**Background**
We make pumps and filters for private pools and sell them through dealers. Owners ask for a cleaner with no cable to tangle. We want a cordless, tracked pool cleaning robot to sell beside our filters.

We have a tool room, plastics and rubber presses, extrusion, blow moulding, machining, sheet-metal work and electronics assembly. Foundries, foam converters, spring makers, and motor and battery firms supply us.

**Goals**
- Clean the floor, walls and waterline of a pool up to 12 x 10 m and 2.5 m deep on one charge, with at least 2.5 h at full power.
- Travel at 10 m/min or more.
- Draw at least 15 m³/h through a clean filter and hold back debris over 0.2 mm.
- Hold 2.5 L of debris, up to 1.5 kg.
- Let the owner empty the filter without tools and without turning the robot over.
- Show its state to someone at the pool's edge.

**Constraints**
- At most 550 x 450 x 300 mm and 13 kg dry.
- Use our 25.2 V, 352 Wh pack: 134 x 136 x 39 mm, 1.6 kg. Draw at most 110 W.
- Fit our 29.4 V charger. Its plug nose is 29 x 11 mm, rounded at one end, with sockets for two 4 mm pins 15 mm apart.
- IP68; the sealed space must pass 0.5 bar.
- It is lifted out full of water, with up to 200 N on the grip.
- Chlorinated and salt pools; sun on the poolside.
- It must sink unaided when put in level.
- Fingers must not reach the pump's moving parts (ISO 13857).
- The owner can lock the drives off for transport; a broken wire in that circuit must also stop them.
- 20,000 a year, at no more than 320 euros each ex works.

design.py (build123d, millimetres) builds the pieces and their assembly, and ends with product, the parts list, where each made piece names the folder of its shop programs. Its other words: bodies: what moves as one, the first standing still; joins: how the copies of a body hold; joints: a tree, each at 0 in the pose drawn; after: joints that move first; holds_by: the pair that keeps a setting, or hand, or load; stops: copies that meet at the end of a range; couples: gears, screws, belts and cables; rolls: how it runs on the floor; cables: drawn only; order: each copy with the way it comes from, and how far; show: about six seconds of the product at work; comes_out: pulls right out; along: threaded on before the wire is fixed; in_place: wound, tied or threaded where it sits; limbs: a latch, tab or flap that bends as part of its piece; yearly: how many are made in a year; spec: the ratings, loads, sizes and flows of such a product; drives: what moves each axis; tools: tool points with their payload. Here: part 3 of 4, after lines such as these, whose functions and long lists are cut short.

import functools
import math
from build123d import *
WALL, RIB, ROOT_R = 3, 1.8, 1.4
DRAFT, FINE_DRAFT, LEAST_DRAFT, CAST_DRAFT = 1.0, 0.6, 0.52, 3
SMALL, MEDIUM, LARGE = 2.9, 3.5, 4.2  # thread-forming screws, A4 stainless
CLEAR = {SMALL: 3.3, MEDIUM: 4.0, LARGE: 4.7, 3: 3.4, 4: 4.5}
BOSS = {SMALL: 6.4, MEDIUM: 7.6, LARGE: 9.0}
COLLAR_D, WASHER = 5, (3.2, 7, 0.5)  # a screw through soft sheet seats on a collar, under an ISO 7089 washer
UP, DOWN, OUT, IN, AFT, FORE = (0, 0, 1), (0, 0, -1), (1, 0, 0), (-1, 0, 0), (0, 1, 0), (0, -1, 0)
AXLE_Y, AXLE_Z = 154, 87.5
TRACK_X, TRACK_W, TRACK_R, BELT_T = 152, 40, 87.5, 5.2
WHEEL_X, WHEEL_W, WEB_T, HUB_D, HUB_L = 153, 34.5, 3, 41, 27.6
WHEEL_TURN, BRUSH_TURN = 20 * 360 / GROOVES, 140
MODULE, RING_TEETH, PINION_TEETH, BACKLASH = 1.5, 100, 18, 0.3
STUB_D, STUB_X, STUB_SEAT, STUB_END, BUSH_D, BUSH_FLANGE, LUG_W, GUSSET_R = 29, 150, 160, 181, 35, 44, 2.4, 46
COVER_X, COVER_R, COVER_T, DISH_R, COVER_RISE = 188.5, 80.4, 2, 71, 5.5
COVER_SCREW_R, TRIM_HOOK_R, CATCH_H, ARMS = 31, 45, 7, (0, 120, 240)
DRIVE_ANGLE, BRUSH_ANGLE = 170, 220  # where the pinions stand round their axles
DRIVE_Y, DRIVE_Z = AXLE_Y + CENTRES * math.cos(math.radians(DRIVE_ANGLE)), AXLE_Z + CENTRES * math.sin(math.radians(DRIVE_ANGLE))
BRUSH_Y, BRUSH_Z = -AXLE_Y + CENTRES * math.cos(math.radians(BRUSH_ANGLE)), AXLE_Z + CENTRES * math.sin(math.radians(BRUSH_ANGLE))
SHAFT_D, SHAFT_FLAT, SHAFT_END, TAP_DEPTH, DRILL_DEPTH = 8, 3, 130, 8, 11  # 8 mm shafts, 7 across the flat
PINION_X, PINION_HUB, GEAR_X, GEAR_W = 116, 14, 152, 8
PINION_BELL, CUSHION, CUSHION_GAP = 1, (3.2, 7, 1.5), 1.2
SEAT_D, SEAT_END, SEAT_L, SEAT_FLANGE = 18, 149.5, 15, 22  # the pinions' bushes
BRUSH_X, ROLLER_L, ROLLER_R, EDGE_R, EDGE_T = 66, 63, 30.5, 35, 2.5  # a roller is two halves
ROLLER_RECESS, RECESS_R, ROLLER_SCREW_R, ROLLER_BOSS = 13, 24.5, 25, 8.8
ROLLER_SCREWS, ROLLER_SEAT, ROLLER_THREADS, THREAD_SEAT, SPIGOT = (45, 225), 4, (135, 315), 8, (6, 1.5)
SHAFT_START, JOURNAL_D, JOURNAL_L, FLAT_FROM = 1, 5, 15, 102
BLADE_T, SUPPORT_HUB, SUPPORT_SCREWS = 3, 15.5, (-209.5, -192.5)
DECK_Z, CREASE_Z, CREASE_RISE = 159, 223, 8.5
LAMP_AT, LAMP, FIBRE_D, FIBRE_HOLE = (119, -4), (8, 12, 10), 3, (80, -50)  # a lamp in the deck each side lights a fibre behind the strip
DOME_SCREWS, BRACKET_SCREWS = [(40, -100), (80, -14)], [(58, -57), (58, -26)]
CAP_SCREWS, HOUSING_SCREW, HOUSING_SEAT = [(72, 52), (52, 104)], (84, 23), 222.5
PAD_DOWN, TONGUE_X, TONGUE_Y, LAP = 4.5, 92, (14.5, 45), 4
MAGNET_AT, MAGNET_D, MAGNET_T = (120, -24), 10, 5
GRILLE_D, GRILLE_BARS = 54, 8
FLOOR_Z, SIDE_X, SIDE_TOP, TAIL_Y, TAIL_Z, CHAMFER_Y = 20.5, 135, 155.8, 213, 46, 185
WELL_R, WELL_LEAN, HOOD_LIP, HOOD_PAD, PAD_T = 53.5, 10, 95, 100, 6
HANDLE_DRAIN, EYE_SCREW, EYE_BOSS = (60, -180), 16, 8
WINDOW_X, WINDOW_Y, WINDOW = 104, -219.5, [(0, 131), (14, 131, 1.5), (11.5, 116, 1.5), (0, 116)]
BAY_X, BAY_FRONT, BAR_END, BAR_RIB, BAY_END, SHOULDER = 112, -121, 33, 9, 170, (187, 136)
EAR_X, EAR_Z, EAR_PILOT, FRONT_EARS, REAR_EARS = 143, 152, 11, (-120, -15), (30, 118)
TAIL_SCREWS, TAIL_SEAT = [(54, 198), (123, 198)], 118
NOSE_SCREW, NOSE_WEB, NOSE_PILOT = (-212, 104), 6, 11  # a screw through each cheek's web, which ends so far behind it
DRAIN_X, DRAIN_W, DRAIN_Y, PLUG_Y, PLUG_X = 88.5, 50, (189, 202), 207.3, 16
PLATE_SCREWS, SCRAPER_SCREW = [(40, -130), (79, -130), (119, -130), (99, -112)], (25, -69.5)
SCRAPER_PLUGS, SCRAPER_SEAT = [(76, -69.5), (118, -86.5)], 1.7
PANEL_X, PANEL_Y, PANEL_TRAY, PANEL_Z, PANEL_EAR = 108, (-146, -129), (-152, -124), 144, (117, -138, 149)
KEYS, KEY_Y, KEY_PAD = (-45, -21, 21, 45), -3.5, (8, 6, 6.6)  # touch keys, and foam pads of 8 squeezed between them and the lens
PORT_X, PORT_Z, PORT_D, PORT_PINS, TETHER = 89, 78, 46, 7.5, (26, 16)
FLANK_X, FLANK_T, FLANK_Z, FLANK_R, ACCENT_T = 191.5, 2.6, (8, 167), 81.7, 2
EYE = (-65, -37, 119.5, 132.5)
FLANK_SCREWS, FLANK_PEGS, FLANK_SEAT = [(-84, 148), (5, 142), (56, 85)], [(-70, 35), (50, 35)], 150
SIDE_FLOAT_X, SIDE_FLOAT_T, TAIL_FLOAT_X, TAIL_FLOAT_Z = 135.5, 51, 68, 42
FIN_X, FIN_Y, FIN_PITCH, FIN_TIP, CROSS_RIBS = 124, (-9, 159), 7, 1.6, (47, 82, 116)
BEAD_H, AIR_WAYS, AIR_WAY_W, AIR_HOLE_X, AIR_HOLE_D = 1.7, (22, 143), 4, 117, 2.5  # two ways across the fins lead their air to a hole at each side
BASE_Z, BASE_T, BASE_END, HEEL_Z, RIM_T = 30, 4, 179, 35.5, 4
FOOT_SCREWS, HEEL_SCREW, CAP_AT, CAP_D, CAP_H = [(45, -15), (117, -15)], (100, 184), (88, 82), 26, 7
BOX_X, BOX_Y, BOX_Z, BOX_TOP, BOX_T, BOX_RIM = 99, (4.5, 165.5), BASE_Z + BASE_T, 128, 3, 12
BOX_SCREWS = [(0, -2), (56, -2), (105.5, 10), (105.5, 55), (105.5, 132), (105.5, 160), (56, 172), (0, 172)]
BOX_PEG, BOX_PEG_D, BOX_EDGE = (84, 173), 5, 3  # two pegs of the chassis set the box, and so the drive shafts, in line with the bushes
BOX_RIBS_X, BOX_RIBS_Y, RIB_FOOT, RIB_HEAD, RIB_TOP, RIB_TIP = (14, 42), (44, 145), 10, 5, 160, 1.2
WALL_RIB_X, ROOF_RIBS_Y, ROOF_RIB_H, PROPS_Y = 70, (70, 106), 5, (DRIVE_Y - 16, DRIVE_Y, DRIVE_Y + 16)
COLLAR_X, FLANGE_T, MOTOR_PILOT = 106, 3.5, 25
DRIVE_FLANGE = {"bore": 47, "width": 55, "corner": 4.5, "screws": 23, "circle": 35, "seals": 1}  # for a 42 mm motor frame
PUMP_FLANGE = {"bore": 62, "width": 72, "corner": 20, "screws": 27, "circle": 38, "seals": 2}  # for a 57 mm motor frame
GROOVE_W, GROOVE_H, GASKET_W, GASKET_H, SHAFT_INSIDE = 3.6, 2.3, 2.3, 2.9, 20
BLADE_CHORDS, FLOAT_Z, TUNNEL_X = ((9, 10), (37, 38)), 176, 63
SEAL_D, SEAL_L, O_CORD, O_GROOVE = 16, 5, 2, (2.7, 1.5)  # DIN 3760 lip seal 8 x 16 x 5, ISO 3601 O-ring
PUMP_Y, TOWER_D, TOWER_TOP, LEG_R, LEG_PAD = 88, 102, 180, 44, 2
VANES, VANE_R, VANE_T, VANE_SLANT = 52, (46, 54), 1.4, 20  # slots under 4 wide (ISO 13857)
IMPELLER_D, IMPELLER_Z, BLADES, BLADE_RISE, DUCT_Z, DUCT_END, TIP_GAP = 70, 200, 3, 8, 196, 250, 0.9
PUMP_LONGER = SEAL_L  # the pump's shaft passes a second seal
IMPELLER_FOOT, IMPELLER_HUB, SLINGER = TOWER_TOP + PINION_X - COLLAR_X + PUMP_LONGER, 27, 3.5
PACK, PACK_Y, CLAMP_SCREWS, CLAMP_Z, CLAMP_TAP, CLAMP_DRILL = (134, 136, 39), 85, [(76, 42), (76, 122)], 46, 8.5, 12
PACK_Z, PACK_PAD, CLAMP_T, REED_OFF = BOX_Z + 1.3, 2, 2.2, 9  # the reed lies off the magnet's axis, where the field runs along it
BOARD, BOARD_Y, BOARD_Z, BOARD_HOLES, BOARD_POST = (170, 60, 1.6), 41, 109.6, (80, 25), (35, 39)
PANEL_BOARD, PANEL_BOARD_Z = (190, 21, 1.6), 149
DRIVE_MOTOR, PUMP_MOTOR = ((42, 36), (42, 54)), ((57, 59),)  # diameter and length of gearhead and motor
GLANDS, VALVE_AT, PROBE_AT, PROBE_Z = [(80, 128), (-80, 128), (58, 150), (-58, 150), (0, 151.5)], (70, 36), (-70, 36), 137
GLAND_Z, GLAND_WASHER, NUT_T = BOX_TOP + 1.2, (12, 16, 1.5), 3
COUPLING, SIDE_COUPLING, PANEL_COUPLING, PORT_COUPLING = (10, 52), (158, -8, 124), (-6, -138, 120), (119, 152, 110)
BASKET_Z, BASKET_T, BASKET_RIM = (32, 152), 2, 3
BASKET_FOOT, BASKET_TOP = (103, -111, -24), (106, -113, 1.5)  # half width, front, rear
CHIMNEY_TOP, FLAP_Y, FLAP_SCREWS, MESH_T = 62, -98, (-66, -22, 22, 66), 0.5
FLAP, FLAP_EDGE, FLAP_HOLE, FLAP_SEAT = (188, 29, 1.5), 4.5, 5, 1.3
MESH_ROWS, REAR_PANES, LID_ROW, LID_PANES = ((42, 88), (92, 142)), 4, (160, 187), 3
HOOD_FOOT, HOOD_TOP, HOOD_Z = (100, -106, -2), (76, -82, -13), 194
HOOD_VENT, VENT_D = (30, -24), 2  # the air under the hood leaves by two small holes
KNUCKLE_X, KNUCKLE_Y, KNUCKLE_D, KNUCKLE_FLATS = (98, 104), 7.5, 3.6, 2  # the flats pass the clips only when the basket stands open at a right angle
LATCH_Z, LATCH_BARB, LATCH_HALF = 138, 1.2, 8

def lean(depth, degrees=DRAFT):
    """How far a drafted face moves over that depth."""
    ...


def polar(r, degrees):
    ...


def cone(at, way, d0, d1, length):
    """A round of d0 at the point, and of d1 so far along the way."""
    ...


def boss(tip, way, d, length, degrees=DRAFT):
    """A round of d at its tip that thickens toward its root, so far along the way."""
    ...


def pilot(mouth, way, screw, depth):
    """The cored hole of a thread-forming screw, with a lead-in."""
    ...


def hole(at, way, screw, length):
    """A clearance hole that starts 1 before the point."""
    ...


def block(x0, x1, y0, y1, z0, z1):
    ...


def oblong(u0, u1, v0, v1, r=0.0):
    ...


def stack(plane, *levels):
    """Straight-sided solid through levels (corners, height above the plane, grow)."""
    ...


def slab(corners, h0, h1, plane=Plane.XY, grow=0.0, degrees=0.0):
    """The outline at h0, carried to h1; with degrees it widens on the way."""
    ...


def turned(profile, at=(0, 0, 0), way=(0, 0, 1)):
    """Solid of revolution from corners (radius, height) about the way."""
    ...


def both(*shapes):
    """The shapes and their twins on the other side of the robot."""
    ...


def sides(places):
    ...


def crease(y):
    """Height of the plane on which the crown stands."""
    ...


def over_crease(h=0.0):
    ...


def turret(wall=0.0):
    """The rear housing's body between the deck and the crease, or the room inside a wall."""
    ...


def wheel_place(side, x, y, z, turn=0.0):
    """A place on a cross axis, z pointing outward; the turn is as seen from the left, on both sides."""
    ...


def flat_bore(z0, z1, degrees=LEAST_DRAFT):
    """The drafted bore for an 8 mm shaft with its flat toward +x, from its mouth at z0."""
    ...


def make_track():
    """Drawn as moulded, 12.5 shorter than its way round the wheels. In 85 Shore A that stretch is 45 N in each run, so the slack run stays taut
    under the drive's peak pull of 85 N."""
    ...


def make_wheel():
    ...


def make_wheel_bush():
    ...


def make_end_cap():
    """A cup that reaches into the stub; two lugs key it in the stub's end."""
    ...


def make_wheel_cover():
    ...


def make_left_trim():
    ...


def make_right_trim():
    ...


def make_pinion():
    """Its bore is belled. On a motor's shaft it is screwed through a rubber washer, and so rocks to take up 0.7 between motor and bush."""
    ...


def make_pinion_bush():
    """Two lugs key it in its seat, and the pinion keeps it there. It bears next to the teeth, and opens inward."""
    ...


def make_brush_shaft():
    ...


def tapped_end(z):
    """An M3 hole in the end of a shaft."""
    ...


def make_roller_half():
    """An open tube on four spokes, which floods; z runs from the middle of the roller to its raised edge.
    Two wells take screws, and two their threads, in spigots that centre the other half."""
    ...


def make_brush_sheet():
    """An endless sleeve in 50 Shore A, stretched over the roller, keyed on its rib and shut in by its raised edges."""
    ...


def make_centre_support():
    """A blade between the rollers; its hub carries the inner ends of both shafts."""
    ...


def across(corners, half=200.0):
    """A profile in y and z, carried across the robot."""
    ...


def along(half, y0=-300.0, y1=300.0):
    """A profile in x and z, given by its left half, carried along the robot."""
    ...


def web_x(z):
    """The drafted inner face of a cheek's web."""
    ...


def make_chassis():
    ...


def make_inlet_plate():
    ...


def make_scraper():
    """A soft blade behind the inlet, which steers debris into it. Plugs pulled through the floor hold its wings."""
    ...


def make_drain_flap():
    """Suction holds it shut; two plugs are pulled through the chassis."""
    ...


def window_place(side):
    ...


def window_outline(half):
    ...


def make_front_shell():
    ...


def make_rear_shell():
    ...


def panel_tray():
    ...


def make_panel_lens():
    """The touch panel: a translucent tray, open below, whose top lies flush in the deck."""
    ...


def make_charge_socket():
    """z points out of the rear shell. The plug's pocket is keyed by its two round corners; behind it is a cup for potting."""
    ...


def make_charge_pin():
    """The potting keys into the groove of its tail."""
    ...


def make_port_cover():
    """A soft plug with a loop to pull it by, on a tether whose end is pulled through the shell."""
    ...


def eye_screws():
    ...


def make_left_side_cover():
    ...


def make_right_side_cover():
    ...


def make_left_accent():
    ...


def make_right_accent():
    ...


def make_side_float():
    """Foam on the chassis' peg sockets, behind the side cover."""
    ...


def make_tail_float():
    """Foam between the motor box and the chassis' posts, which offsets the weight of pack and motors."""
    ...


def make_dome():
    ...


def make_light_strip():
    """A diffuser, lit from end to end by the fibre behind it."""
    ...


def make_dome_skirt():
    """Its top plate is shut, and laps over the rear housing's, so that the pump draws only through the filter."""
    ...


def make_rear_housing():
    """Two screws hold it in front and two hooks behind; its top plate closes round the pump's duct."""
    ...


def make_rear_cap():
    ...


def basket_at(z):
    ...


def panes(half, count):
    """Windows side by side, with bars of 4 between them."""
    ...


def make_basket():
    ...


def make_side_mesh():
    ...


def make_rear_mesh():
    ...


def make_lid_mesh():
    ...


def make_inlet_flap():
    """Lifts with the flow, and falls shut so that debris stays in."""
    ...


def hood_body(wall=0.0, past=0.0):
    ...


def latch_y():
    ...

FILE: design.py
def make_filter_bracket():
    """The basket's lid. It hangs under the dome, with hinge pins behind and a latch in front."""
    low, (half, _, rear), (x0, x1), edge = BASKET_Z[1], BASKET_TOP, KNUCKLE_X, latch_y()
    pin = cone((x0 - 3, KNUCKLE_Y, low + 1), OUT, KNUCKLE_D, KNUCKLE_D, x1 - x0 + 6) & block(0, 200, 0, 20, low + 1 - KNUCKLE_FLATS / 2, low + 1 + KNUCKLE_FLATS / 2)
    cheeks = [block(x, x + 2.6, rear - 2, KNUCKLE_Y + 1, low, low + BASKET_T) for x in (x0 - 3, x1 + 0.4)]
    tongue = oblong(-LATCH_HALF - 6, LATCH_HALF + 6, edge - 1.9, edge)
    arm = stack(Plane.XY, (tongue, low + BASKET_T, 0), (tongue, LATCH_Z - 8, -0.25))
    barb = across([(edge - 1, LATCH_Z - 0.05), (edge + LATCH_BARB, LATCH_Z - 0.05), (edge + LATCH_BARB, LATCH_Z - 0.8), (edge - 1, LATCH_Z - 5)], LATCH_HALF)
    with BuildPart() as bracket:
        add([hood_body(), slab(oblong(-half - 2, half + 2, edge - 0.5, rear + 1.5, 10), low, low + BASKET_T), arm, barb, *both(pin, *cheeks)])
        add([hood_body(BASKET_T, 1), block(-LATCH_HALF - 1.3, LATCH_HALF + 1.3, edge, edge + LATCH_BARB + 1.3, low - 1, low + 3)], mode=Mode.SUBTRACT)
        add([hole((x, y, HOOD_Z - BASKET_T), UP, SMALL, BASKET_T) for x, y in sides(BRACKET_SCREWS)], mode=Mode.SUBTRACT)
        add([cone((*at, HOOD_Z + 1), DOWN, VENT_D, VENT_D, BASKET_T + 2) for at in sides([HOOD_VENT])], mode=Mode.SUBTRACT)
        add([block(*pane, -40, 0, *LID_ROW) for pane in panes(HOOD_TOP[0] - 14, LID_PANES)], mode=Mode.SUBTRACT)
    return bracket.part


# ---------------------------------------------------------------- motor box
def floor_taps():
    """The through holes in the box floor that are tapped M4, with the height of each boss's underside."""
    return [*((x, y, FLOOR_Z + WALL) for x, y in sides(FOOT_SCREWS)), *((x, y, BASE_Z - 5) for x, y in sides(BOX_SCREWS))]


@functools.cache
def floor_casting():
    """The finned floor of the motor box, which gives the heat of the pack and the drives to the water."""
    field, count = oblong(-FIN_X, FIN_X, *FIN_Y, 18), int((FIN_X - 6) // FIN_PITCH)
    under, (front, rear), heels = BASE_Z + 0.5, FIN_Y, sides([HEEL_SCREW])
    rib = lambda corners, tip=FLOOR_Z: slab(corners, tip, under, degrees=CAST_DRAFT)
    breaks = [y + v * AIR_WAY_W / 2 for y in AIR_WAYS for v in (-1, 1)]
    fins = lambda x, short: [rib(oblong(x - FIN_TIP / 2, x + FIN_TIP / 2, *ends)) for ends in zip([front + short, *breaks[1::2]], [*breaks[::2], rear - short])]
    with BuildPart() as floor:
        # the plate, with its feet in front and heels behind
        add([slab(oblong(-FIN_X, FIN_X, front, BASE_END, 18), BASE_Z, BOX_Z),
             *[slab(oblong(x - 5, x + 5, y - 5, front + 6, 4.5), BASE_Z, BOX_Z) for x, y in sides(FOOT_SCREWS)],
             *[slab(oblong(x - 6, x + 6, BASE_END - 9, y + 5, 4.5), BASE_Z, BOX_Z) for x, y in heels]])
        add([boss((x, y, HEEL_Z), DOWN, 8, HEEL_Z - BOX_Z + 1, CAST_DRAFT) for x, y in heels])
        # the bead under the gasket
        add(gasket_ring(GROOVE_W / 2 + 1.5, BASE_Z - BEAD_H, under, CAST_DRAFT))
        # the fins in their frame
        add(slab(field, FLOOR_Z, under, grow=-0.6, degrees=CAST_DRAFT).cut(slab(field, FLOOR_Z, under, grow=-2.6, degrees=-CAST_DRAFT)))
        add([*[fin for k in range(-count, count + 1) for fin in fins(k * FIN_PITCH, 7 if abs(k) == count else 1)],
             *[rib(oblong(1.5 - FIN_X, FIN_X - 1.5, y - FIN_TIP, y + FIN_TIP), BASE_Z - BEAD_H) for y in CROSS_RIBS]])
        add([boss((x, AIR_WAYS[0], BASE_Z), UP, AIR_HOLE_D, BASE_T, CAST_DRAFT) for x in (-AIR_HOLE_X, AIR_HOLE_X)], mode=Mode.SUBTRACT)
        # the safety cap's socket, and bosses for the threads
        add([boss((*CAP_AT, FLOOR_Z), UP, CAP_D + 4, under - FLOOR_Z, CAST_DRAFT), *[boss((x, y, z), UP, 8, under - z, CAST_DRAFT) for x, y, z in floor_taps()],
             *[boss((x, y, CLAMP_Z), DOWN, 8, CLAMP_Z - under, 2) for x, y in sides(CLAMP_SCREWS)]])
        add([cone((*CAP_AT, FLOOR_Z), UP, CAP_D, CAP_D - 0.6, BASE_Z - FLOOR_Z), gasket_ring(GROOVE_W / 2, BOX_Z - GROOVE_H, BOX_Z, CAST_DRAFT),
             *[boss((x, y, BASE_Z), UP, BOX_PEG_D + 1.2, BASE_T, CAST_DRAFT) for x, y in sides([BOX_PEG])],
             *[cone((x, y, FLOOR_Z), UP, 8, 7.4, z - FLOOR_Z) for x, y, z in floor_taps() if front < y < rear],
             *[hole((x, y, BASE_Z), UP, MEDIUM, HEEL_Z - BASE_Z) for x, y in heels]], mode=Mode.SUBTRACT)
    return floor.part


def make_box_floor():
    with BuildPart() as floor:
        add(floor_casting())
        add([*[cone((x, y, z), UP, 4, 4, BOX_Z - z) for x, y, z in floor_taps()],
             *[turned([(0, 0), (2, 0), (2, CLAMP_TAP), (1.65, CLAMP_TAP), (1.65, CLAMP_DRILL - 1), (0, CLAMP_DRILL)], (x, y, CLAMP_Z), DOWN)
               for x, y in sides(CLAMP_SCREWS)]], mode=Mode.SUBTRACT)
    return floor.part


def box_plan():
    return oblong(-BOX_X, BOX_X, *BOX_Y, 12)


def box_body(wall=0.0):
    """The box with its pump tower, or the room inside a wall."""
    top, edge, r = BOX_TOP - wall, BOX_EDGE - 0.5 * wall, TOWER_D / 2 - wall
    less, foot = wall + lean(top - edge - BOX_Z, LEAST_DRAFT), r + lean(TOWER_TOP - BOX_TOP)
    box = stack(Plane.XY, (box_plan(), BOX_Z - bool(wall), -wall), (box_plan(), top - edge, -less), (box_plan(), top, -less - edge))
    return box.fuse(turned([(0, top - 1), (foot + 6, top - 1), (foot + 6, top), (foot, top, 1.5 + wall), (r, TOWER_TOP - wall), (0, TOWER_TOP - wall)], (0, PUMP_Y, 0)))

def box_ribs():
    """Ribs stand on the rim beside its screws and climb the walls; on the roof they rise to the tower, and hang it from the walls. Three prop each collar."""
    (front, rear), head, foot = BOX_Y, BOX_TOP + ROOF_RIB_H, BOX_Z + 1
    blade = lambda corners: slab(corners, RIB_TOP + 1, foot, degrees=LEAST_DRAFT)
    lengthwise = lambda x: blade(oblong(x - RIB_TIP / 2, x + RIB_TIP / 2, front - BOX_RIM, rear + BOX_RIM))
    crosswise = lambda y: blade(oblong(-BOX_X - BOX_RIM, BOX_X + BOX_RIM, y - RIB_TIP / 2, y + RIB_TIP / 2))

    def frame(x):
        reach = math.sqrt((TOWER_D / 2 - 1) ** 2 - x ** 2)
        return across([(front - RIB_FOOT, foot), (front - RIB_HEAD, head), (PUMP_Y - reach, RIB_TOP - ROOF_RIB_H), (PUMP_Y + reach, RIB_TOP - ROOF_RIB_H),
                       (rear + RIB_HEAD, head), (rear + RIB_FOOT, foot)])

    walls = [(RIB_FOOT, foot), (RIB_HEAD, BOX_TOP - 12), (-1.5, BOX_TOP - BOX_EDGE - 1)]
    end_walls = across([*((front - out, z) for out, z in walls), *((rear + out, z) for out, z in reversed(walls))])
    side_walls = along([(BOX_X + out, z) for out, z in walls])
    roof = along([(BOX_X - BOX_EDGE - 1.5, BOX_TOP - 1), (BOX_X - BOX_EDGE - 2, head), (TOWER_D / 2 - 4, RIB_TOP)])
    props = [slab(oblong(y - 1.1, y + 1.1, foot, DRIVE_Z), BOX_X + RIB_FOOT, BOX_X - 1, Plane.YZ, degrees=DRAFT) for y in PROPS_Y]
    under_collar = along([(BOX_X + RIB_FOOT, foot), (BOX_X + RIB_FOOT - 1, DRIVE_Z - 34), (COLLAR_X - 0.5, DRIVE_Z - 29), (COLLAR_X - 0.5, DRIVE_Z)])
    return [*both(*[lengthwise(x) & frame(x) for x in BOX_RIBS_X], lengthwise(WALL_RIB_X) & end_walls, *[prop & under_collar for prop in props]),
            *[crosswise(y) & side_walls for y in BOX_RIBS_Y], *[crosswise(y) & roof for y in ROOF_RIBS_Y]]


def motor_places():
    """Where the three flanges sit, z pointing out of the box."""
    return [wheel_place(side, COLLAR_X, DRIVE_Y, DRIVE_Z) for side in (1, -1)] + [Pos(0, PUMP_Y, TOWER_TOP)]


def flange_screws(sizes):
    return [(u * sizes["screws"], v * sizes["screws"]) for u in (1, -1) for v in (1, -1)]


def motor_mounts():
    """Each flange's place, with its sizes."""
    return list(zip(motor_places(), (DRIVE_FLANGE, DRIVE_FLANGE, PUMP_FLANGE)))


def cover_legs():
    return [(x, PUMP_Y + y) for x, y in (polar(LEG_R, a) for a in (0, 90, 180, 270))]


def board_screws():
    return [(u * BOARD_HOLES[0], BOARD_Y + v * BOARD_HOLES[1]) for u in (1, -1) for v in (1, -1)]


def gasket_ring(half, z0, z1, degrees=0.0):
    """A ring under the box's wall, of that half width at z0."""
    return slab(box_plan(), z0, z1, grow=half, degrees=degrees).cut(slab(box_plan(), z0, z1, grow=-half, degrees=-degrees))


def make_motor_box():
    reach, ceiling, roof = COLLAR_X - BOX_X + 2, BOX_TOP - BOX_T, TOWER_TOP - BOX_T
    left, right, top = motor_places()
    collar = boss((0, 0, 0), DOWN, DRIVE_FLANGE["bore"] + 7, reach).fuse(*[boss((*at, 0), DOWN, BOSS[SMALL], reach) for at in flange_screws(DRIVE_FLANGE)])
    bore = lambda r: turned([(0, 0), (r + 0.3, 0), (r, -0.3), (r - 0.13, -14), (0, -14)])
    slot = oblong(-BOX_PEG_D / 2 - 0.6, BOX_PEG_D / 2 + 0.6, -BOX_PEG_D / 2, BOX_PEG_D / 2, BOX_PEG_D / 2 - 0.2)
    with BuildPart() as box:
        # the shell with its rim and ribs, the drive motors' collars and the probe's boss
        add([box_body(), slab(box_plan(), BOX_Z, BOX_Z + RIM_T, grow=BOX_RIM, degrees=-DRAFT)])
        fillet(box.faces().filter_by(Plane.XY).sort_by(Axis.Z)[1].inner_wires().edges(), ROOT_R)
        add([left * collar, right * collar])
        add(box_ribs())
        add([boss((*PROBE_AT, PROBE_Z), DOWN, BOSS[SMALL], PROBE_Z - BOX_TOP + 1),
             *[boss((x, y, TOWER_TOP + LEG_PAD), DOWN, BOSS[MEDIUM], LEG_PAD + 1) for x, y in cover_legs()]])
        add(box_body(BOX_T), mode=Mode.SUBTRACT)
        # blind bosses inside, for the board, the pump's flange and the impeller cover; two posts, 0.4 off the board, back it against its plugs
        add([*[boss((x, y, BOARD_Z), UP, BOSS[SMALL], ceiling - BOARD_Z + 1) for x, y in board_screws()],
             *[boss((x, y, BOARD_Z + 0.4), UP, WALL, ceiling - BOARD_Z + 1) for x, y in sides([BOARD_POST])],
             *[top * boss((*at, -9.5), UP, BOSS[SMALL] - 0.8, 7.5) for at in flange_screws(PUMP_FLANGE)],
             *[boss((x, y, roof - 6.5), UP, BOSS[MEDIUM] - 1, 7.5) for x, y in cover_legs()]])
        add([*[pilot((x, y, BOARD_Z), UP, SMALL, ceiling - BOARD_Z) for x, y in board_screws()],
             *[place * pilot((*at, 0), DOWN, SMALL, 8) for place, sizes in motor_mounts() for at in flange_screws(sizes)],
             *[pilot((x, y, TOWER_TOP + LEG_PAD), DOWN, MEDIUM, 9.5) for x, y in cover_legs()],
             pilot((*PROBE_AT, PROBE_Z), DOWN, SMALL, PROBE_Z - BOX_TOP)], mode=Mode.SUBTRACT)
        # motor bores, holes for the M12 glands and valve, and the rim's screw holes and slots for the chassis' pegs
        add([*[place * bore(sizes["bore"] / 2) for place, sizes in motor_mounts()], *[cone((x, y, ceiling - 1), UP, 12.2, 12.2, BOX_T + 2) for x, y in (*GLANDS, VALVE_AT)],
             *[hole((x, y, BOX_Z), UP, 4, RIM_T) for x, y in sides(BOX_SCREWS)],
             *[Pos(x, y) * stack(Plane.XY, (slot, BOX_Z, 0.6), (slot, BOX_Z + 0.6, 0.1), (slot, BOX_Z + RIM_T, 0.06)) for x, y in sides([BOX_PEG])]], mode=Mode.SUBTRACT)
    return box.part


def make_box_gasket():
    """Drawn as moulded, in 40 Shore A; the box's rim squeezes it by a fifth into the floor's groove."""
    with BuildPart() as gasket:
        add(gasket_ring(GASKET_W / 2, BOX_Z - GROOVE_H, BOX_Z - GROOVE_H + GASKET_H))
    return gasket.part


def motor_screws(sizes):
    return [polar(sizes["circle"] / 2, 45 + 90 * k) for k in range(4)]


def flange_casting(sizes):
    """Carries a motor inside and gives its heat to the water; holds its lip seals outside, and closes the box on an O-ring."""
    half, spigot, high = sizes["width"] / 2, sizes["bore"] / 2 - 0.15, sizes["seals"] * SEAL_L
    recess, neck, seat, top, (wide, deep) = MOTOR_PILOT / 2 + 0.05, SHAFT_D / 2 + 0.6, SEAL_D / 2, FLANGE_T + high, O_GROOVE
    holes = [*((at, CLEAR[4]) for at in motor_screws(sizes)), *((at, CLEAR[SMALL]) for at in flange_screws(sizes))]
    with BuildPart() as flange:
        add([slab(oblong(-half, half, -half, half, sizes["corner"]), 0, FLANGE_T, degrees=-CAST_DRAFT), boss((0, 0, top), DOWN, SEAL_D + 5, high + 0.5, CAST_DRAFT)])
        # the O-ring's groove, and the spigot that rises from it
        add(turned([(spigot - 1, 0), (spigot + wide + lean(deep, CAST_DRAFT), 0), (spigot + wide, deep), (spigot - 1, deep)]), mode=Mode.SUBTRACT)
        add(turned([(spigot - 1.9, deep), (spigot - 1.7, -2.5), (spigot - 0.5, -2.5), (spigot - 0.03, -2), (spigot + 0.03, deep)]))
        # the motor's pilot, the seals' seat with stock for the mill, and the screws' holes
        add(turned([(0, 0), (recess + 0.04, 0), (recess, 2.1), (neck, 2.1), (neck + 0.05, FLANGE_T), (seat - 0.75, FLANGE_T), (seat - 0.4, top - 1), (seat + 0.4, top),
                    (0, top)]), mode=Mode.SUBTRACT)
        add([boss((*at, 0), UP, d - 0.1, FLANGE_T) for at, d in holes], mode=Mode.SUBTRACT)
    return flange.part


def make_motor_flange():
    with BuildPart() as flange:
        add(flange_casting(DRIVE_FLANGE))
        add(cone((0, 0, FLANGE_T), UP, SEAL_D, SEAL_D, SEAL_L), mode=Mode.SUBTRACT)
    return flange.part


def make_pump_flange():
    """Its two seals stand one on the other, with grease between them."""
    with BuildPart() as flange:
        add(flange_casting(PUMP_FLANGE))
        add(cone((0, 0, FLANGE_T), UP, SEAL_D, SEAL_D, PUMP_FLANGE["seals"] * SEAL_L), mode=Mode.SUBTRACT)
    return flange.part


def make_battery_clamp():
    """A saddle over the pack, which it presses onto its foam pad."""
    top, front, rear = PACK_Z + PACK[2], PACK_Y - PACK[1] / 2 - 0.3, PACK_Y + PACK[1] / 2 + 0.3
    room = oblong(-PACK[0] / 2 - 0.3, PACK[0] / 2 + 0.3, front, rear, 1)
    with BuildPart() as clamp:
        add([slab(room, top + CLAMP_T, CLAMP_Z, grow=WALL - 0.3, degrees=DRAFT),
             *[slab(oblong(-x - 5.5, x + 5.5, y - 8, y + 8, 4), CLAMP_Z, CLAMP_Z + 3) for x, y in CLAMP_SCREWS]])
        add([slab(room, top, CLAMP_Z - 1, degrees=DRAFT), *[hole((x, y, CLAMP_Z), UP, 4, 3) for x, y in sides(CLAMP_SCREWS)],
             *[slab(oblong(x - 24, x + 24, y - 25, y + 25, 8), top - 1, top + 4) for x in (-31, 31) for y in (PACK_Y - 32, PACK_Y + 32)]], mode=Mode.SUBTRACT)
    return clamp.part


def make_main_board():
    with BuildPart() as board:
        with BuildSketch():
            Rectangle(*BOARD[:2])
            with GridLocations(2 * BOARD_HOLES[0], 2 * BOARD_HOLES[1], 2, 2):
                Circle(1.6, mode=Mode.SUBTRACT)
        extrude(amount=BOARD[2])
    return board.part


def make_panel_board():
    with BuildPart() as board:
        with BuildSketch():
            Rectangle(*PANEL_BOARD[:2])
        extrude(amount=PANEL_BOARD[2])
    return board.part


def make_safety_cap():
    """A soft plug, tight in its socket. Its magnet holds the reed switch open, and so the power off."""
    r, seat, deep = CAP_D / 2 + 0.05, MAGNET_D / 2 + 0.05, CAP_H
    loop = cone((0, -2, 1), AFT, CAP_D - 1.5, CAP_D - 1.5, 4) & across([(-1.4, 0.5), (1.4, 0.5), (1.1, -14), (-1.1, -14)])
    with BuildPart() as cap:
        add([turned([(0, 0), (r + 0.12, 0), (r, deep - 0.6), (r - 0.6, deep), (r - 2, deep), (r - 2.1, 2), (seat + 2, 2), (seat + 1.9, deep), (seat, deep),
                     (seat, deep - MAGNET_T), (0, deep - MAGNET_T)]), loop])
        add(cone((0, -2, -4.5), AFT, 8, 8, 4), mode=Mode.SUBTRACT)
    return cap.part


# ---------------------------------------------------------------- pump
def blade(section):
    """One blade along +x, from a section (across, up) given for the chord at the hub and at the tip."""
    return stack(Plane.YZ, *((section(chord), r, 0) for r, chord in BLADE_CHORDS))


def make_impeller():
    """z = 0 is the mouth of its bore. It lifts the water when it turns clockwise, seen from above, which tightens its left-hand screw.
    The hub's skirt hangs over the seals and throws sand off them."""
    low, socket, r = IMPELLER_Z - IMPELLER_FOOT, SHAFT_END - PINION_X, IMPELLER_HUB / 2
    top, mid, nose = low + BLADE_RISE, low + BLADE_RISE / 2, socket + 3
    section = lambda c: [(-c / 2, low), (0, mid - 1.2), (c / 2, top - 0.9), (c / 2, top), (0, mid + 1.2), (-c / 2, low + 0.9)]
    with BuildPart() as impeller:
        add([Rot(0, 0, 360 * k / BLADES) * blade(section) for k in range(BLADES)])
        add(turned([(0, -SLINGER), (r - lean(low + SLINGER), -SLINGER), (r, low), (r - lean(nose - low), nose, 2), (0, nose)]))
        add(cone((0, 0, -SLINGER), UP, IMPELLER_D, IMPELLER_D, 30), mode=Mode.INTERSECT)
        add(turned([(0, -SLINGER), (r - 1.9, -SLINGER), (r - 2.2, socket), (0, socket)]), mode=Mode.SUBTRACT)
        add(boss((0, 0, 0), UP, 12.6, socket + 1))
        add([flat_bore(0, socket, FINE_DRAFT), hole((0, 0, socket), UP, 3, nose - socket)], mode=Mode.SUBTRACT)
    return impeller.part


def duct(wall):
    r, neck = IMPELLER_D / 2 + TIP_GAP, GRILLE_D / 2 - 0.3
    return [(r + 0.3 + wall, DUCT_Z), (r + wall, DUCT_Z + 16 + 0.4 * wall), (neck + 0.4 + wall, DUCT_Z + 28 + 0.4 * wall), (neck + wall, DUCT_END)]


def make_impeller_cover():
    """The duct round the impeller stands on four legs. A ring of vanes keeps fingers out, and swirls the water against the blades."""
    mouth, (inner, outer) = duct(0)[0][0], VANE_R
    vane = Pos(inner, 0) * Rot(0, 0, -VANE_SLANT) * slab(oblong(0, outer - inner, -VANE_T / 2, VANE_T / 2), TOWER_TOP + 1, DUCT_Z + 1, degrees=LEAST_DRAFT)
    with BuildPart() as cover:
        add([turned([(0, DUCT_Z), *duct(WALL), (0, DUCT_END)], (0, PUMP_Y, 0)), cone((0, PUMP_Y, DUCT_Z), UP, 2 * outer + 1, 2 * outer + 1, WALL)])
        add([boss((x, y, TOWER_TOP + LEG_PAD), UP, BOSS[MEDIUM], DUCT_Z - TOWER_TOP - LEG_PAD + 1) for x, y in cover_legs()])
        add([Pos(0, PUMP_Y) * Rot(0, 0, 360 * k / VANES) * vane for k in range(VANES) if k % (VANES // 4)])
        add(turned([(0, DUCT_Z), (mouth + 1, DUCT_Z), (mouth, DUCT_Z + 1), *duct(0)[1:], (0, DUCT_END)], (0, PUMP_Y, 0)), mode=Mode.SUBTRACT)
        add([cone((x, y, TOWER_TOP), UP, 4.2, 3.85, DUCT_Z + WALL - TOWER_TOP) for x, y in cover_legs()], mode=Mode.SUBTRACT)
    return cover.part


def make_float():
    """Polystyrene foam, high in the housing, which keeps the robot upright in the water."""
    seat, front = DUCT_Z + WALL, BAR_END + 7
    with BuildPart() as foam:
        add(turret(WALL + 1.5).cut(over_crease(-WALL - 0.2)) & across([(front, FLOAT_Z), (200, FLOAT_Z), (200, 260), (front + 3, 260)]))
        add([slab(oblong(-TUNNEL_X, TUNNEL_X, 0, 200), seat, FLOAT_Z - 1, degrees=2), cone((0, PUMP_Y, seat - 1), UP, 2 * duct(WALL)[0][0] + 2.4, 2 * duct(WALL)[0][0] + 0.4, 55),
             *[cone((x, y, seat - 1), UP, 11.5, 11, 4.5) for x, y in cover_legs()], *[cone((x, y, crease(y) - 9), UP, 11, 12, 12) for x, y in sides(CAP_SCREWS)]],
            mode=Mode.SUBTRACT)
    return foam.part


# ---------------------------------------------------------------- bought parts
def make_screw(d, length):
    """Pan-head screw for plastics."""
    head, high = 1.9 * d, 0.83 * d
    with BuildPart() as screw:
        add(turned([(0, -length), (0.1 * d, -length), (d / 2, 0.8 * d - length), (d / 2, 0), (head / 2, 0), (head / 2, 0.55 * high), (0.33 * head, high), (0, high)]))
        add([block(-u * d, u * d, -v * d, v * d, 0.4 * high, high) for u, v in ((0.5, 0.12), (0.12, 0.5))], mode=Mode.SUBTRACT)
    return screw.part


def make_machine_screw(d, length, collar=0.0):
    """ISO 7045 pan-head screw, or DIN 967 with a collar of that diameter."""
    head, high = {3: (5.6, 2.4), 4: (8, 3.1)}[d]
    with BuildPart() as screw:
        add(turned([(0, -length), (0.38 * d, -length), (d / 2, 0.12 * d - length), (d / 2, 0), (head / 2, 0), (head / 2, 0.45 * high), (0.3 * head, high), (0, high)]))
        if collar:
            add(cone((0, 0, 0), UP, collar, collar, 1))
        add([block(-u * d, u * d, -v * d, v * d, 0.4 * high, high) for u, v in ((0.45, 0.11), (0.11, 0.45))], mode=Mode.SUBTRACT)
    return screw.part


def motor_case(sizes, *lengths):
    """A motor's case behind its face at z = 0, from (diameter, length) of each part, with its frame's 25 pilot and four M4."""
    with BuildPart() as case:
        z = 0
        for d, length in lengths:
            add(turned([(0, z), (d / 2 - 0.5, z), (d / 2, z - 0.5), (d / 2, z - length + 0.5), (d / 2 - 0.5, z - length), (0, z - length)]))
            z -= length
        add(cone((0, 0, 0), UP, MOTOR_PILOT, MOTOR_PILOT, 2))
        add([cone((0, 0, 2), DOWN, SHAFT_D + 0.06, SHAFT_D + 0.06, 2 + SHAFT_INSIDE + 0.3), *[cone((*at, 0), DOWN, 4, 4, 7) for at in motor_screws(sizes)]], mode=Mode.SUBTRACT)
    return case.part


def make_motor_shaft(longer=0):
    end, flat = SHAFT_END - COLLAR_X + longer, PINION_X - COLLAR_X - 0.5 + longer
    with BuildPart() as shaft:
        add(turned([(0, -SHAFT_INSIDE), (SHAFT_D / 2, -SHAFT_INSIDE), (SHAFT_D / 2, end - 0.5), (SHAFT_D / 2 - 0.5, end), (0, end)]))
        add([block(SHAFT_FLAT, SHAFT_D, -SHAFT_D, SHAFT_D, flat, end), tapped_end(end)], mode=Mode.SUBTRACT)
    return shaft.part


def make_lip_seal():
    with BuildPart() as seal:
        add(turned([(SHAFT_D / 2 + 0.6, 0), (SEAL_D / 2 - 0.3, 0), (SEAL_D / 2 + 0.03, 0.4), (SEAL_D / 2 + 0.03, SEAL_L), (SEAL_D / 2 - 1.2, SEAL_L),
                    (SEAL_D / 2 - 1.2, 1.4), (SHAFT_D / 2 + 1.3, 1.4),
                    (SHAFT_D / 2 + 1.3, SEAL_L - 0.6), (SHAFT_D / 2 + 0.4, SEAL_L - 0.6), (SHAFT_D / 2, SEAL_L - 1.4), (SHAFT_D / 2, 1)]))
    return seal.part


def make_o_ring(bore):
    with BuildPart() as ring:
        Torus((bore + O_CORD) / 2, O_CORD / 2)
    return ring.part


def make_battery():
    """28 cells of 18650 in two layers of two rows, with their protection board, in shrink sleeve."""
    pitch, length = PACK[0] / 7, PACK[1] / 2 - 3
    with BuildPart() as pack:
        add([cone(((k - 3) * pitch, y, z), AFT, pitch - 0.2, pitch - 0.2, length) for k in range(7) for y in (-length - 1, 1)
             for z in (PACK[2] / 4 + 0.2, 3 * PACK[2] / 4 - 0.2)]
            + [block(6 - PACK[0] / 2, PACK[0] / 2 - 6, -PACK[1] / 2 + 1, PACK[1] / 2 - 1, 6, PACK[2] - 6)])
        add([block(-PACK[0] / 2, PACK[0] / 2, y - 3, y + 3, 0, PACK[2]) for y in (3 - PACK[1] / 2, 0, PACK[1] / 2 - 3)])
    return pack.part


def make_gland():
    with BuildPart() as gland:
        add([turned([(0, -8), (6, -8), (6, 5.5), (8.3, 5.5), (8.3, 16.5), (6, 22), (0, 22)]), slab([polar(8.65, 60 * k) for k in range(6)], 0, 3.5)])
        add(cone((0, 0, -8), UP, 5, 5, 30), mode=Mode.SUBTRACT)
    return gland.part


def make_relief_valve():
    """Lets gas out of the box if a cell vents; the water's pressure holds it shut."""
    with BuildPart() as valve:
        add([turned([(0, -8), (6, -8), (6, 3), (7.4, 3), (7.4, 9, 1), (0, 9)]), slab([polar(8.65, 60 * k) for k in range(6)], 0, 3.5)])
        add([cone((0, 0, -8), UP, 8, 8, 11), *[cone((0, 0, 5.5), (*polar(1, 60 * k), 0), 2.5, 2.5, 8).cut(cone((0, 0, 0), UP, 10, 10, 9)) for k in range(6)]],
            mode=Mode.SUBTRACT)
    return valve.part


def make_gland_nut():
    with BuildPart() as nut:
        with BuildSketch():
            RegularPolygon(8.65, 6)
            Circle(6, mode=Mode.SUBTRACT)
        extrude(amount=NUT_T)
    return nut.part


def make_washer(bore, outside, thickness):
    with BuildPart() as washer:
        with BuildSketch():
            Circle(outside / 2)
            Circle(bore / 2, mode=Mode.SUBTRACT)
        extrude(amount=thickness)
    return washer.part


def make_pad(length, width, thickness):
    with BuildPart() as pad:
        Box(length, width, thickness, align=(Align.CENTER, Align.CENTER, Align.MIN))
    return pad.part


def make_coupling():
    """A keyed plug and socket, screwed together, each moulded on its end of a lead."""
    r, half = COUPLING[0] / 2, COUPLING[1] / 2
    side = [(r - 1.8, half), (r - 0.6, half - 8), (r - 0.6, 7), (r, 6.5)]
    with BuildPart() as coupling:
        add(turned([(2.3, half), *side, *((u, -v) for u, v in reversed(side)), (2.3, -half)]))
    return coupling.part


def make_magnet():
    """A neodymium disc in a welded plastic shell."""
    with BuildPart() as magnet:
        Cylinder(MAGNET_D / 2, MAGNET_T, align=(Align.CENTER, Align.CENTER, Align.MIN))
        chamfer(magnet.edges().filter_by(GeomType.CIRCLE), 0.3)
    return magnet.part


def make_strip_lamp():
    """z = 0 is the face of its lens."""
    d, length, rim = LAMP
    with BuildPart() as lamp:
        add(turned([(0, 0), (rim / 2, 0), (rim / 2, -1), (d / 2, -1), (d / 2, 0.5 - length), (d / 2 - 0.5, -length), (0, -length)]))
    return lamp.part


def make_front_sensor():
    """Potted infrared module; x and y as the window's, z out through it."""
    top = WINDOW[0][1]
    with BuildPart() as sensor:
        add([slab(window_outline(WINDOW), -6, -0.1, grow=-0.15), slab(oblong(-14, 14, top - 15, top + 1, 2), -12, -5.5), block(-5, 5, top - 2, top + 1, -20.5, -11)])
        add(hole((0, top - 2, -EYE_SCREW), AFT, SMALL, 3), mode=Mode.SUBTRACT)
    return sensor.part


def make_side_sensor():
    """Potted infrared module; z = 0 is its face, flush with the accent."""
    half, high, seat = (EYE[1] - EYE[0]) / 2, (EYE[3] - EYE[2]) / 2, -ACCENT_T - FLANK_T - EYE_BOSS
    with BuildPart() as sensor:
        add([slab(oblong(-half, half, -high, high, 1), seat - 5, 0), slab(oblong(-half - 11, half + 11, -4, 4, 3.5), seat - WALL, seat)])
        add([hole((x, 0, seat - WALL), UP, SMALL, WALL) for x in (-half - 7, half + 7)], mode=Mode.SUBTRACT)
    return sensor.part


def make_water_probe():
    with BuildPart() as probe:
        add([slab(oblong(-4.5, 4.5, -4.5, 8, 3), 0, WALL), slab(oblong(-8, 8, 6, 20, 2), -4, 8), *[cone((x, 11, 8), UP, 2.5, 2.5, 6) for x in (-4.5, 4.5)]])
        add(hole((0, 0, 0), UP, SMALL, WALL), mode=Mode.SUBTRACT)
    return probe.part


def make_reed_switch():
    with BuildPart() as switch:
        add(slab(oblong(-5, 5, -14, 14, 1), 0, 6))
    return switch.part


def make_port_potting():
    """Fills the cup behind the charging port, round the pins' tails and their solder joints."""
    with BuildPart() as resin:
        add(cone((0, 0, -16), UP, PORT_D - 12, PORT_D - 12.4, 16))
        add([make_charge_socket(), *[Pos(x, 0, -8) * make_charge_pin() for x in (-PORT_PINS, PORT_PINS)], block(-PORT_D, PORT_D, -7.3, 7.3, -10.9, 1)], mode=Mode.SUBTRACT)
    return resin.part


def make_panel_potting():
    with BuildPart() as resin:
        add(slab(panel_tray(), DECK_Z - WALL - 2, PANEL_Z - 1, grow=-2, degrees=DRAFT) & block(-200, 200, -200, 0, PANEL_Z + 0.5, PANEL_BOARD_Z))
    return resin.part


# ---------------------------------------------------------------- places
def mesh_turn(angle):
    """How a pinion at that angle round its wheel is turned, to mesh with the ring gear."""
    return angle + (WHEEL_TURN - angle) * RING_TEETH / PINION_TEETH


def facing(way, points):
    return [Plane(origin=at, z_dir=way).location for at in points]


def on(places, points, z):
    return [place * Pos(*at, z) for place in places for at in points]


def wheels_at(x, turn=WHEEL_TURN):
    return [wheel_place(side, x, y, AXLE_Z, turn) for side in (1, -1) for y in (AXLE_Y, -AXLE_Y)]


def drives_at(x):
    return [wheel_place(side, x, DRIVE_Y, DRIVE_Z, mesh_turn(DRIVE_ANGLE)) for side in (1, -1)]


def brushes_at(x):
    return [wheel_place(side, x, BRUSH_Y, BRUSH_Z, mesh_turn(BRUSH_ANGLE) + BRUSH_TURN) for side in (1, -1)]


def seats_at(x):
    return [wheel_place(side, x, *at) for at in ((DRIVE_Y, DRIVE_Z), (BRUSH_Y, BRUSH_Z)) for side in (1, -1)]


def pinions_at(x):
    return drives_at(x) + brushes_at(x)


def leaning(origin, across_way, up):
    return Plane(origin=origin, x_dir=across_way, z_dir=Vector(across_way).cross(Vector(up))).location


HALVES = [place * flip for place in brushes_at(BRUSH_X) for flip in (Rot(0, 0, 0), Rot(180, 0, 0))]
EYES = [wheel_place(side, FLANK_X, (EYE[0] + EYE[1]) / 2, (EYE[2] + EYE[3]) / 2) for side in (1, -1)]
PORT = Plane(origin=(PORT_X, TAIL_Y, PORT_Z), x_dir=OUT, z_dir=AFT).location
BOARD_PLACE, IMPELLER_PLACE = Pos(0, BOARD_Y, BOARD_Z) * Rot(0, 180, 0), Pos(0, PUMP_Y, IMPELLER_FOOT)
SIDE_LEAN = (BASKET_TOP[0] - BASKET_FOOT[0]) / (BASKET_Z[1] - BASKET_Z[0])
SIDE_MESHES = [leaning((side * (basket_at(0)[0] - BASKET_T), 0, 0), AFT, (side * SIDE_LEAN, 0, 1)) * Pos(0, 0, -MESH_T * (side > 0)) for side in (1, -1)]
FLAP_WASHERS = facing(UP, [(x, FLAP_Y, CHIMNEY_TOP + FLAP_SEAT) for x in FLAP_SCREWS])
SCRAPER_WASHERS = facing(DOWN, [(x, y, FLOOR_Z - WALL - SCRAPER_SEAT) for x, y in sides([SCRAPER_SCREW])])
COUPLINGS = [*facing(AFT, sides([SIDE_COUPLING])), *facing(UP, [PORT_COUPLING])]
PORTS = [*GLANDS, VALVE_AT]

SCREWS = {  # group: the screw, and the place of each head
    "inlet": ("Screw 2.9x9.5", facing(DOWN, [(x, y, FLOOR_Z - WALL) for x, y in sides(PLATE_SCREWS)])),
    "wheel covers": ("Screw 2.9x9.5", on(wheels_at(COVER_X), [polar(COVER_SCREW_R, a) for a in ARMS], COVER_T)),
    "flanges": ("Screw 2.9x9.5", [at for place, sizes in motor_mounts() for at in on([place], flange_screws(sizes), FLANGE_T)]),
    "board": ("Screw 2.9x9.5", facing(DOWN, [(x, y, BOARD_Z - BOARD[2]) for x, y in board_screws()])),
    "probe": ("Screw 2.9x9.5", facing(UP, [(*PROBE_AT, PROBE_Z + WALL)])),
    "panel": ("Screw 2.9x9.5", facing(DOWN, [(x, y, z - WALL) for x, y, z in sides([PANEL_EAR])])),
    "front eyes": ("Screw 2.9x9.5", facing(DOWN, sides([(WINDOW_X, WINDOW_Y + EYE_SCREW, WINDOW[0][1] - 2)]))),
    "side eyes": ("Screw 2.9x9.5", [place for side in (1, -1)
                                    for place in facing((-side, 0, 0), [(side * (FLANK_X - ACCENT_T - FLANK_T - EYE_BOSS - WALL), *at) for at in eye_screws()])]),
    "bracket": ("Screw 2.9x9.5", facing(DOWN, [(x, y, HOOD_Z - BASKET_T) for x, y in sides(BRACKET_SCREWS)])),
    "rollers": ("Screw 2.9x9.5", on(HALVES, [polar(ROLLER_SCREW_R, a) for a in ROLLER_SCREWS], ROLLER_SEAT)),
    "flap": ("Screw 2.9x9.5", on(FLAP_WASHERS, [(0, 0)], WASHER[2])),
    "scraper": ("Screw 2.9x13", on(SCRAPER_WASHERS, [(0, 0)], WASHER[2])),
    "support": ("Screw 2.9x13", facing(UP, [(0, y, HOOD_PAD + PAD_T) for y in SUPPORT_SCREWS])),
    "heel": ("Screw 3.5x13", facing(UP, [(x, y, HEEL_Z) for x, y in sides([HEEL_SCREW])])),
    "ears": ("Screw 3.5x13", facing(DOWN, sides([(EAR_X, y, EAR_Z - 3.03) for y in (*FRONT_EARS, *REAR_EARS)]))),
    "tail": ("Screw 3.5x13", facing(DOWN, [(x, y, TAIL_SEAT - WALL) for x, y in sides(TAIL_SCREWS)])),
    "flanks": ("Screw 3.5x13", [place for side in (1, -1) for place in facing((side, 0, 0), [(side * (FLANK_SEAT + WALL), *at) for at in FLANK_SCREWS])]),
    "dome": ("Screw 3.5x13", facing(DOWN, [(x, y, crease(y) - PAD_DOWN) for x, y in sides(DOME_SCREWS)])),
    "cap": ("Screw 3.5x13", facing(DOWN, [(x, y, crease(y) - PAD_DOWN) for x, y in sides(CAP_SCREWS)])),
    "housing": ("Screw 3.5x13", facing(UP, [(x, y, HOUSING_SEAT + WALL) for x, y in sides([HOUSING_SCREW])])),
    "nose": ("Screw 3.5x13", [Plane(origin=(side * (web_x(NOSE_SCREW[1]) + WALL), *NOSE_SCREW), z_dir=(side, 0, 0)).location for side in (1, -1)]),
    "duct": ("Screw 3.5x25", facing(UP, [(x, y, DUCT_Z + WALL) for x, y in cover_legs()])),
    "axles": ("Screw 4.2x16", wheels_at(STUB_SEAT + WALL, 0)),
    "pinions": ("Screw M3x8", drives_at(SHAFT_END + 3 + CUSHION_GAP) + brushes_at(SHAFT_END + 3)),
    "motors": ("Sealing screw", [at for place, sizes in motor_mounts() for at in on([place], motor_screws(sizes), FLANGE_T)]),
    "impeller": ("Impeller screw", facing(UP, [(0, PUMP_Y, IMPELLER_FOOT + SHAFT_END - PINION_X + 3)])),
    "feet": ("Screw M4x10", facing(DOWN, [(x, y, FLOOR_Z) for x, y in sides(FOOT_SCREWS)])),
    "box": ("Collar screw", facing(UP, [(x, y, BOX_Z + RIM_T) for x, y in sides(BOX_SCREWS)])),
    "clamp": ("Screw M4x10", facing(UP, [(x, y, CLAMP_Z + 3) for x, y in sides(CLAMP_SCREWS)])),
}


def driven(name, screw):
    """Every copy of that screw, in the order of the groups."""
    return [place * screw for kind, places in SCREWS.values() if kind == name for place in places]


def screws_of(group, part=0, parts=1):
    """The names of a group's screws, or of one of so many equal parts of it."""
    name, places = SCREWS[group]
    first = 1 + sum(len(SCREWS[g][1]) for g in list(SCREWS)[:list(SCREWS).index(group)] if SCREWS[g][0] == name)
    each = len(places) // parts
    return [f"{name}-{first + part * each + k}" for k in range(each)]


def copies(shape, places):
    return [place * shape for place in places]


if __name__ == "__main__":
    assembly = Compound(children=[
        make_chassis(),  # Chassis-1
        make_inlet_plate(),  # Inlet plate-1
        make_scraper(),  # Scraper-1
        *copies(make_drain_flap(), [Pos(DRAIN_X, 0, 0), Pos(-DRAIN_X, 0, 0)]),  # Drain flap
        make_front_shell(),  # Front shell-1
        make_rear_shell(),  # Rear shell-1
        make_panel_lens(),  # Panel lens-1
        Pos(0, PANEL_EAR[1], PANEL_BOARD_Z) * make_panel_board(),  # Panel board-1
        *copies(make_pad(*KEY_PAD), [Pos(x, PANEL_EAR[1] + KEY_Y + 1, PANEL_BOARD_Z + PANEL_BOARD[2]) for x in KEYS]),  # Key pad
        make_panel_potting(),  # Panel potting-1
        *copies(make_front_sensor(), [window_place(1), window_place(-1)]),  # Front sensor
        *copies(make_strip_lamp(), [Pos(*at, DECK_Z - 0.2) for at in sides([LAMP_AT])]),  # Strip lamp
        PORT * make_charge_socket(),  # Charge socket-1
        *copies(make_charge_pin(), on([PORT], [(PORT_PINS, 0), (-PORT_PINS, 0)], -8)),  # Charge pin
        PORT * make_port_potting(),  # Port potting-1
        PORT * make_port_cover(),  # Port cover-1
        make_left_side_cover(),  # Left side cover-1
        make_right_side_cover(),  # Right side cover-1
        make_left_accent(),  # Left accent-1

        make_right_accent(),  # Right accent-1
        *copies(make_side_sensor(), EYES),  # Side sensor
        *copies(make_side_float(), [Pos(SIDE_FLOAT_X, 0, 0), Pos(-SIDE_FLOAT_X - SIDE_FLOAT_T, 0, 0)]),  # Side float
        make_tail_float(),  # Tail float-1
        *copies(make_track(), [wheel_place(side, TRACK_X, 0, AXLE_Z) for side in (1, -1)]),  # Track
        *copies(make_wheel(), wheels_at(WHEEL_X)),  # Wheel
        *copies(make_wheel_bush(), wheels_at(STUB_X, 0)),  # Wheel bush
        *copies(make_end_cap(), wheels_at(STUB_END, 0)),  # End cap
        *copies(make_wheel_cover(), wheels_at(COVER_X)),  # Wheel cover
        *copies(make_left_trim(), wheels_at(COVER_X + COVER_T)[:2]),  # Left trim
        *copies(make_right_trim(), wheels_at(COVER_X + COVER_T)[2:]),  # Right trim
        *copies(make_pinion(), pinions_at(PINION_X)),  # Pinion
        *copies(make_washer(*CUSHION), drives_at(SHAFT_END + 3)),  # Pinion washer
        *copies(make_pinion_bush(), seats_at(SEAT_END)),  # Pinion bush
        *copies(make_brush_shaft(), brushes_at(SHAFT_START)),  # Brush shaft
        *copies(make_roller_half(), HALVES),  # Roller half
        *copies(make_brush_sheet(), brushes_at(BRUSH_X)),  # Brush sheet
        make_centre_support(),  # Centre support-1
        make_box_floor(),  # Box floor-1
        make_motor_box(),  # Motor box-1
        make_box_gasket(),  # Box gasket-1
        *copies(make_motor_flange(), motor_places()[:2]),  # Motor flange
        motor_places()[2] * make_pump_flange(),  # Pump flange-1
        *copies(make_lip_seal(), [place * Pos(0, 0, FLANGE_T + k * SEAL_L) for place, sizes in motor_mounts() for k in range(sizes["seals"])]),  # Lip seal
        *copies(make_o_ring(DRIVE_FLANGE["bore"]), on(motor_places()[:2], [(0, 0)], O_GROOVE[1] / 2)),  # Flange O-ring
        motor_places()[2] * Pos(0, 0, O_GROOVE[1] / 2) * make_o_ring(PUMP_FLANGE["bore"]),  # Pump O-ring-1
        *copies(motor_case(DRIVE_FLANGE, *DRIVE_MOTOR), motor_places()[:2]),  # Drive motor
        *copies(make_motor_shaft(), drives_at(COLLAR_X)),  # Drive motor shaft
        motor_places()[2] * motor_case(PUMP_FLANGE, *PUMP_MOTOR),  # Pump motor-1
        motor_places()[2] * make_motor_shaft(PUMP_LONGER),  # Pump motor shaft-1
        Pos(0, PACK_Y, BOX_Z) * make_pad(*PACK[:2], PACK_PAD),  # Battery pad-1
        Pos(0, PACK_Y, PACK_Z) * make_battery(),  # Battery-1
        make_battery_clamp(),  # Battery clamp-1
        Pos(CAP_AT[0], CAP_AT[1] + REED_OFF, BOX_Z) * make_reed_switch(),  # Reed switch-1
        BOARD_PLACE * make_main_board(),  # Main board-1
        *copies(make_gland(), [Pos(*at, GLAND_Z) for at in GLANDS]),  # Gland
        Pos(*VALVE_AT, GLAND_Z) * make_relief_valve(),  # Relief valve-1
        *copies(make_washer(*GLAND_WASHER), [Pos(*at, BOX_TOP) for at in PORTS]),  # Gland seal
        *copies(make_gland_nut(), [Pos(*at, BOX_TOP - BOX_T - NUT_T) for at in PORTS]),  # Gland nut
        *copies(make_coupling(), COUPLINGS),  # Lead coupling
        *copies(make_coupling(), facing(OUT, [PANEL_COUPLING])),  # Panel coupling
        Pos(*PROBE_AT, PROBE_Z) * make_water_probe(),  # Water probe-1
        Pos(*CAP_AT, BASE_Z - CAP_H) * make_safety_cap(),  # Safety cap-1
        Pos(*CAP_AT, BASE_Z - MAGNET_T) * make_magnet(),  # Cap magnet-1
        IMPELLER_PLACE * make_impeller(),  # Impeller-1
        make_impeller_cover(),  # Impeller cover-1
        make_float(),  # Float-1
        make_rear_housing(),  # Rear housing-1
        make_rear_cap(),  # Rear cap-1
        make_dome(),  # Dome-1
        make_light_strip(),  # Light strip-1
        make_dome_skirt(),  # Dome skirt-1
        *copies(make_magnet(), [Pos(*at, z) for z in (DECK_Z - MAGNET_T - 0.1, DECK_Z) for at in sides([MAGNET_AT])]),  # Dome magnet
        make_filter_bracket(),  # Filter bracket-1
        make_basket(),  # Basket-1
        *copies(make_side_mesh(), SIDE_MESHES),  # Side mesh
        leaning((0, BASKET_FOOT[2] - BASKET_T, BASKET_Z[0]), OUT, (0, BASKET_TOP[2] - BASKET_FOOT[2], BASKET_Z[1] - BASKET_Z[0])) * make_rear_mesh(),  # Rear mesh-1
        leaning((0, HOOD_FOOT[2] - BASKET_T, BASKET_Z[1]), OUT, (0, HOOD_TOP[2] - HOOD_FOOT[2], HOOD_Z - BASKET_Z[1])) * make_lid_mesh(),  # Lid mesh-1
        Pos(0, FLAP_Y, CHIMNEY_TOP) * make_inlet_flap(),  # Inlet flap-1
        *copies(make_washer(*WASHER), FLAP_WASHERS + SCRAPER_WASHERS),  # Washer
        *driven("Screw 2.9x9.5", make_screw(SMALL, 9.5)),  # Screw 2.9x9.5
        *driven("Screw 2.9x13", make_screw(SMALL, 13)),  # Screw 2.9x13
        *driven("Screw 3.5x13", make_screw(MEDIUM, 13)),  # Screw 3.5x13
        *driven("Screw 3.5x25", make_screw(MEDIUM, 25)),  # Screw 3.5x25
        *driven("Screw 4.2x16", make_screw(LARGE, 16)),  # Screw 4.2x16
        *driven("Screw M3x8", make_machine_screw(3, 8)),  # Screw M3x8
        *driven("Sealing screw", make_machine_screw(4, 8)),  # Sealing screw
        *driven("Impeller screw", make_machine_screw(3, 8)),  # Impeller screw
        *driven("Screw M4x10", make_machine_screw(4, 10)),  # Screw M4x10
        *driven("Collar screw", make_machine_screw(4, 10, 10)),  # Collar screw
    ])

# ---------------------------------------------------------------- the product
WHITE, BLACK, GLOSS, GREY, SOFT = "#dfe0e8 plastic", "#1d1e21 plastic", "#0b0c0e plastic", "#3a3c40 plastic", "#1b1b1d rubber"
MADE = {
    "Chassis": ("ABS", BLACK), "Inlet plate": ("ABS", GREY), "Scraper": ("TPE", SOFT), "Drain flap": ("rubber EPDM", SOFT),
    "Front shell": ("ASA", WHITE), "Rear shell": ("ASA", WHITE), "Panel lens": ("PC", "#cfd1da plastic"), "Panel board": ("FR4", "green"),
    "Charge socket": ("ASA", WHITE), "Charge pin": ("brass C360", "gold"), "Port cover": ("silicone", "#8d9096 rubber"),
    "Left side cover": ("ASA", WHITE), "Right side cover": ("ASA", WHITE), "Left accent": ("ASA", BLACK), "Right accent": ("ASA", BLACK),
    "Side float": ("foam", "#2a2b2e foam"), "Tail float": ("foam", "#f2f2ee foam"),
    "Track": ("TPE", "#232427 rubber"), "Wheel": ("acetal (POM)", GREY), "Wheel bush": ("HDPE", WHITE), "End cap": ("acetal (POM)", GREY), "Wheel cover": ("ASA", WHITE),
    "Left trim": ("ASA", BLACK), "Right trim": ("ASA", BLACK), "Pinion": ("acetal (POM)", WHITE), "Pinion bush": ("HDPE", GREY),
    "Brush shaft": ("stainless steel 316", "stainless steel"), "Roller half": ("ABS", WHITE), "Brush sheet": ("TPE", SOFT), "Centre support": ("acetal (POM)", BLACK),
    "Box floor": ("aluminium A380", "black paint"), "Motor box": ("PC-ABS", "#6d7178 plastic"), "Box gasket": ("silicone", "#c8442c rubber"),
    "Motor flange": ("aluminium A380", "black paint"), "Pump flange": ("aluminium A380", "black paint"),
    "Battery clamp": ("ABS", GREY), "Main board": ("FR4", "green"), "Safety cap": ("TPE", "#d9521e rubber"), "Impeller": ("PA6-GF30", "#2a6fc0 plastic"),
    "Impeller cover": ("ABS", BLACK), "Float": ("foam", "#f2f2ee foam"), "Rear housing": ("ASA", WHITE), "Rear cap": ("PC", "#26272b plastic"),
    "Dome": ("PC", GLOSS), "Light strip": ("PC", "#0a8cf5 plastic"), "Dome skirt": ("PC", GLOSS), "Filter bracket": ("PP", GREY), "Basket": ("PP", "#85888e plastic"),
    "Side mesh": ("PP", "white fabric"), "Rear mesh": ("PP", "white fabric"), "Lid mesh": ("PP", "white fabric"), "Inlet flap": ("silicone", "#d8dade rubber"),
}
STAINLESS = {"material": "stainless steel 316", "finish": "stainless steel"}
SEALED_MAGNET = {"bought": "waterproof neodymium magnet 10x5, sealed in a plastic shell", "material": "ABS", "finish": BLACK, "grams": 2}
DRIVE_UNIT = "brushless gear motor 42 mm 24 V 25 W with Hall sensors, planetary gearbox 42 mm 27:1, stainless shaft"
PUMP_UNIT = "brushless motor 57 mm 24 V 63 W 3000 rpm with Hall sensors, polished stainless shaft tapped left-hand"
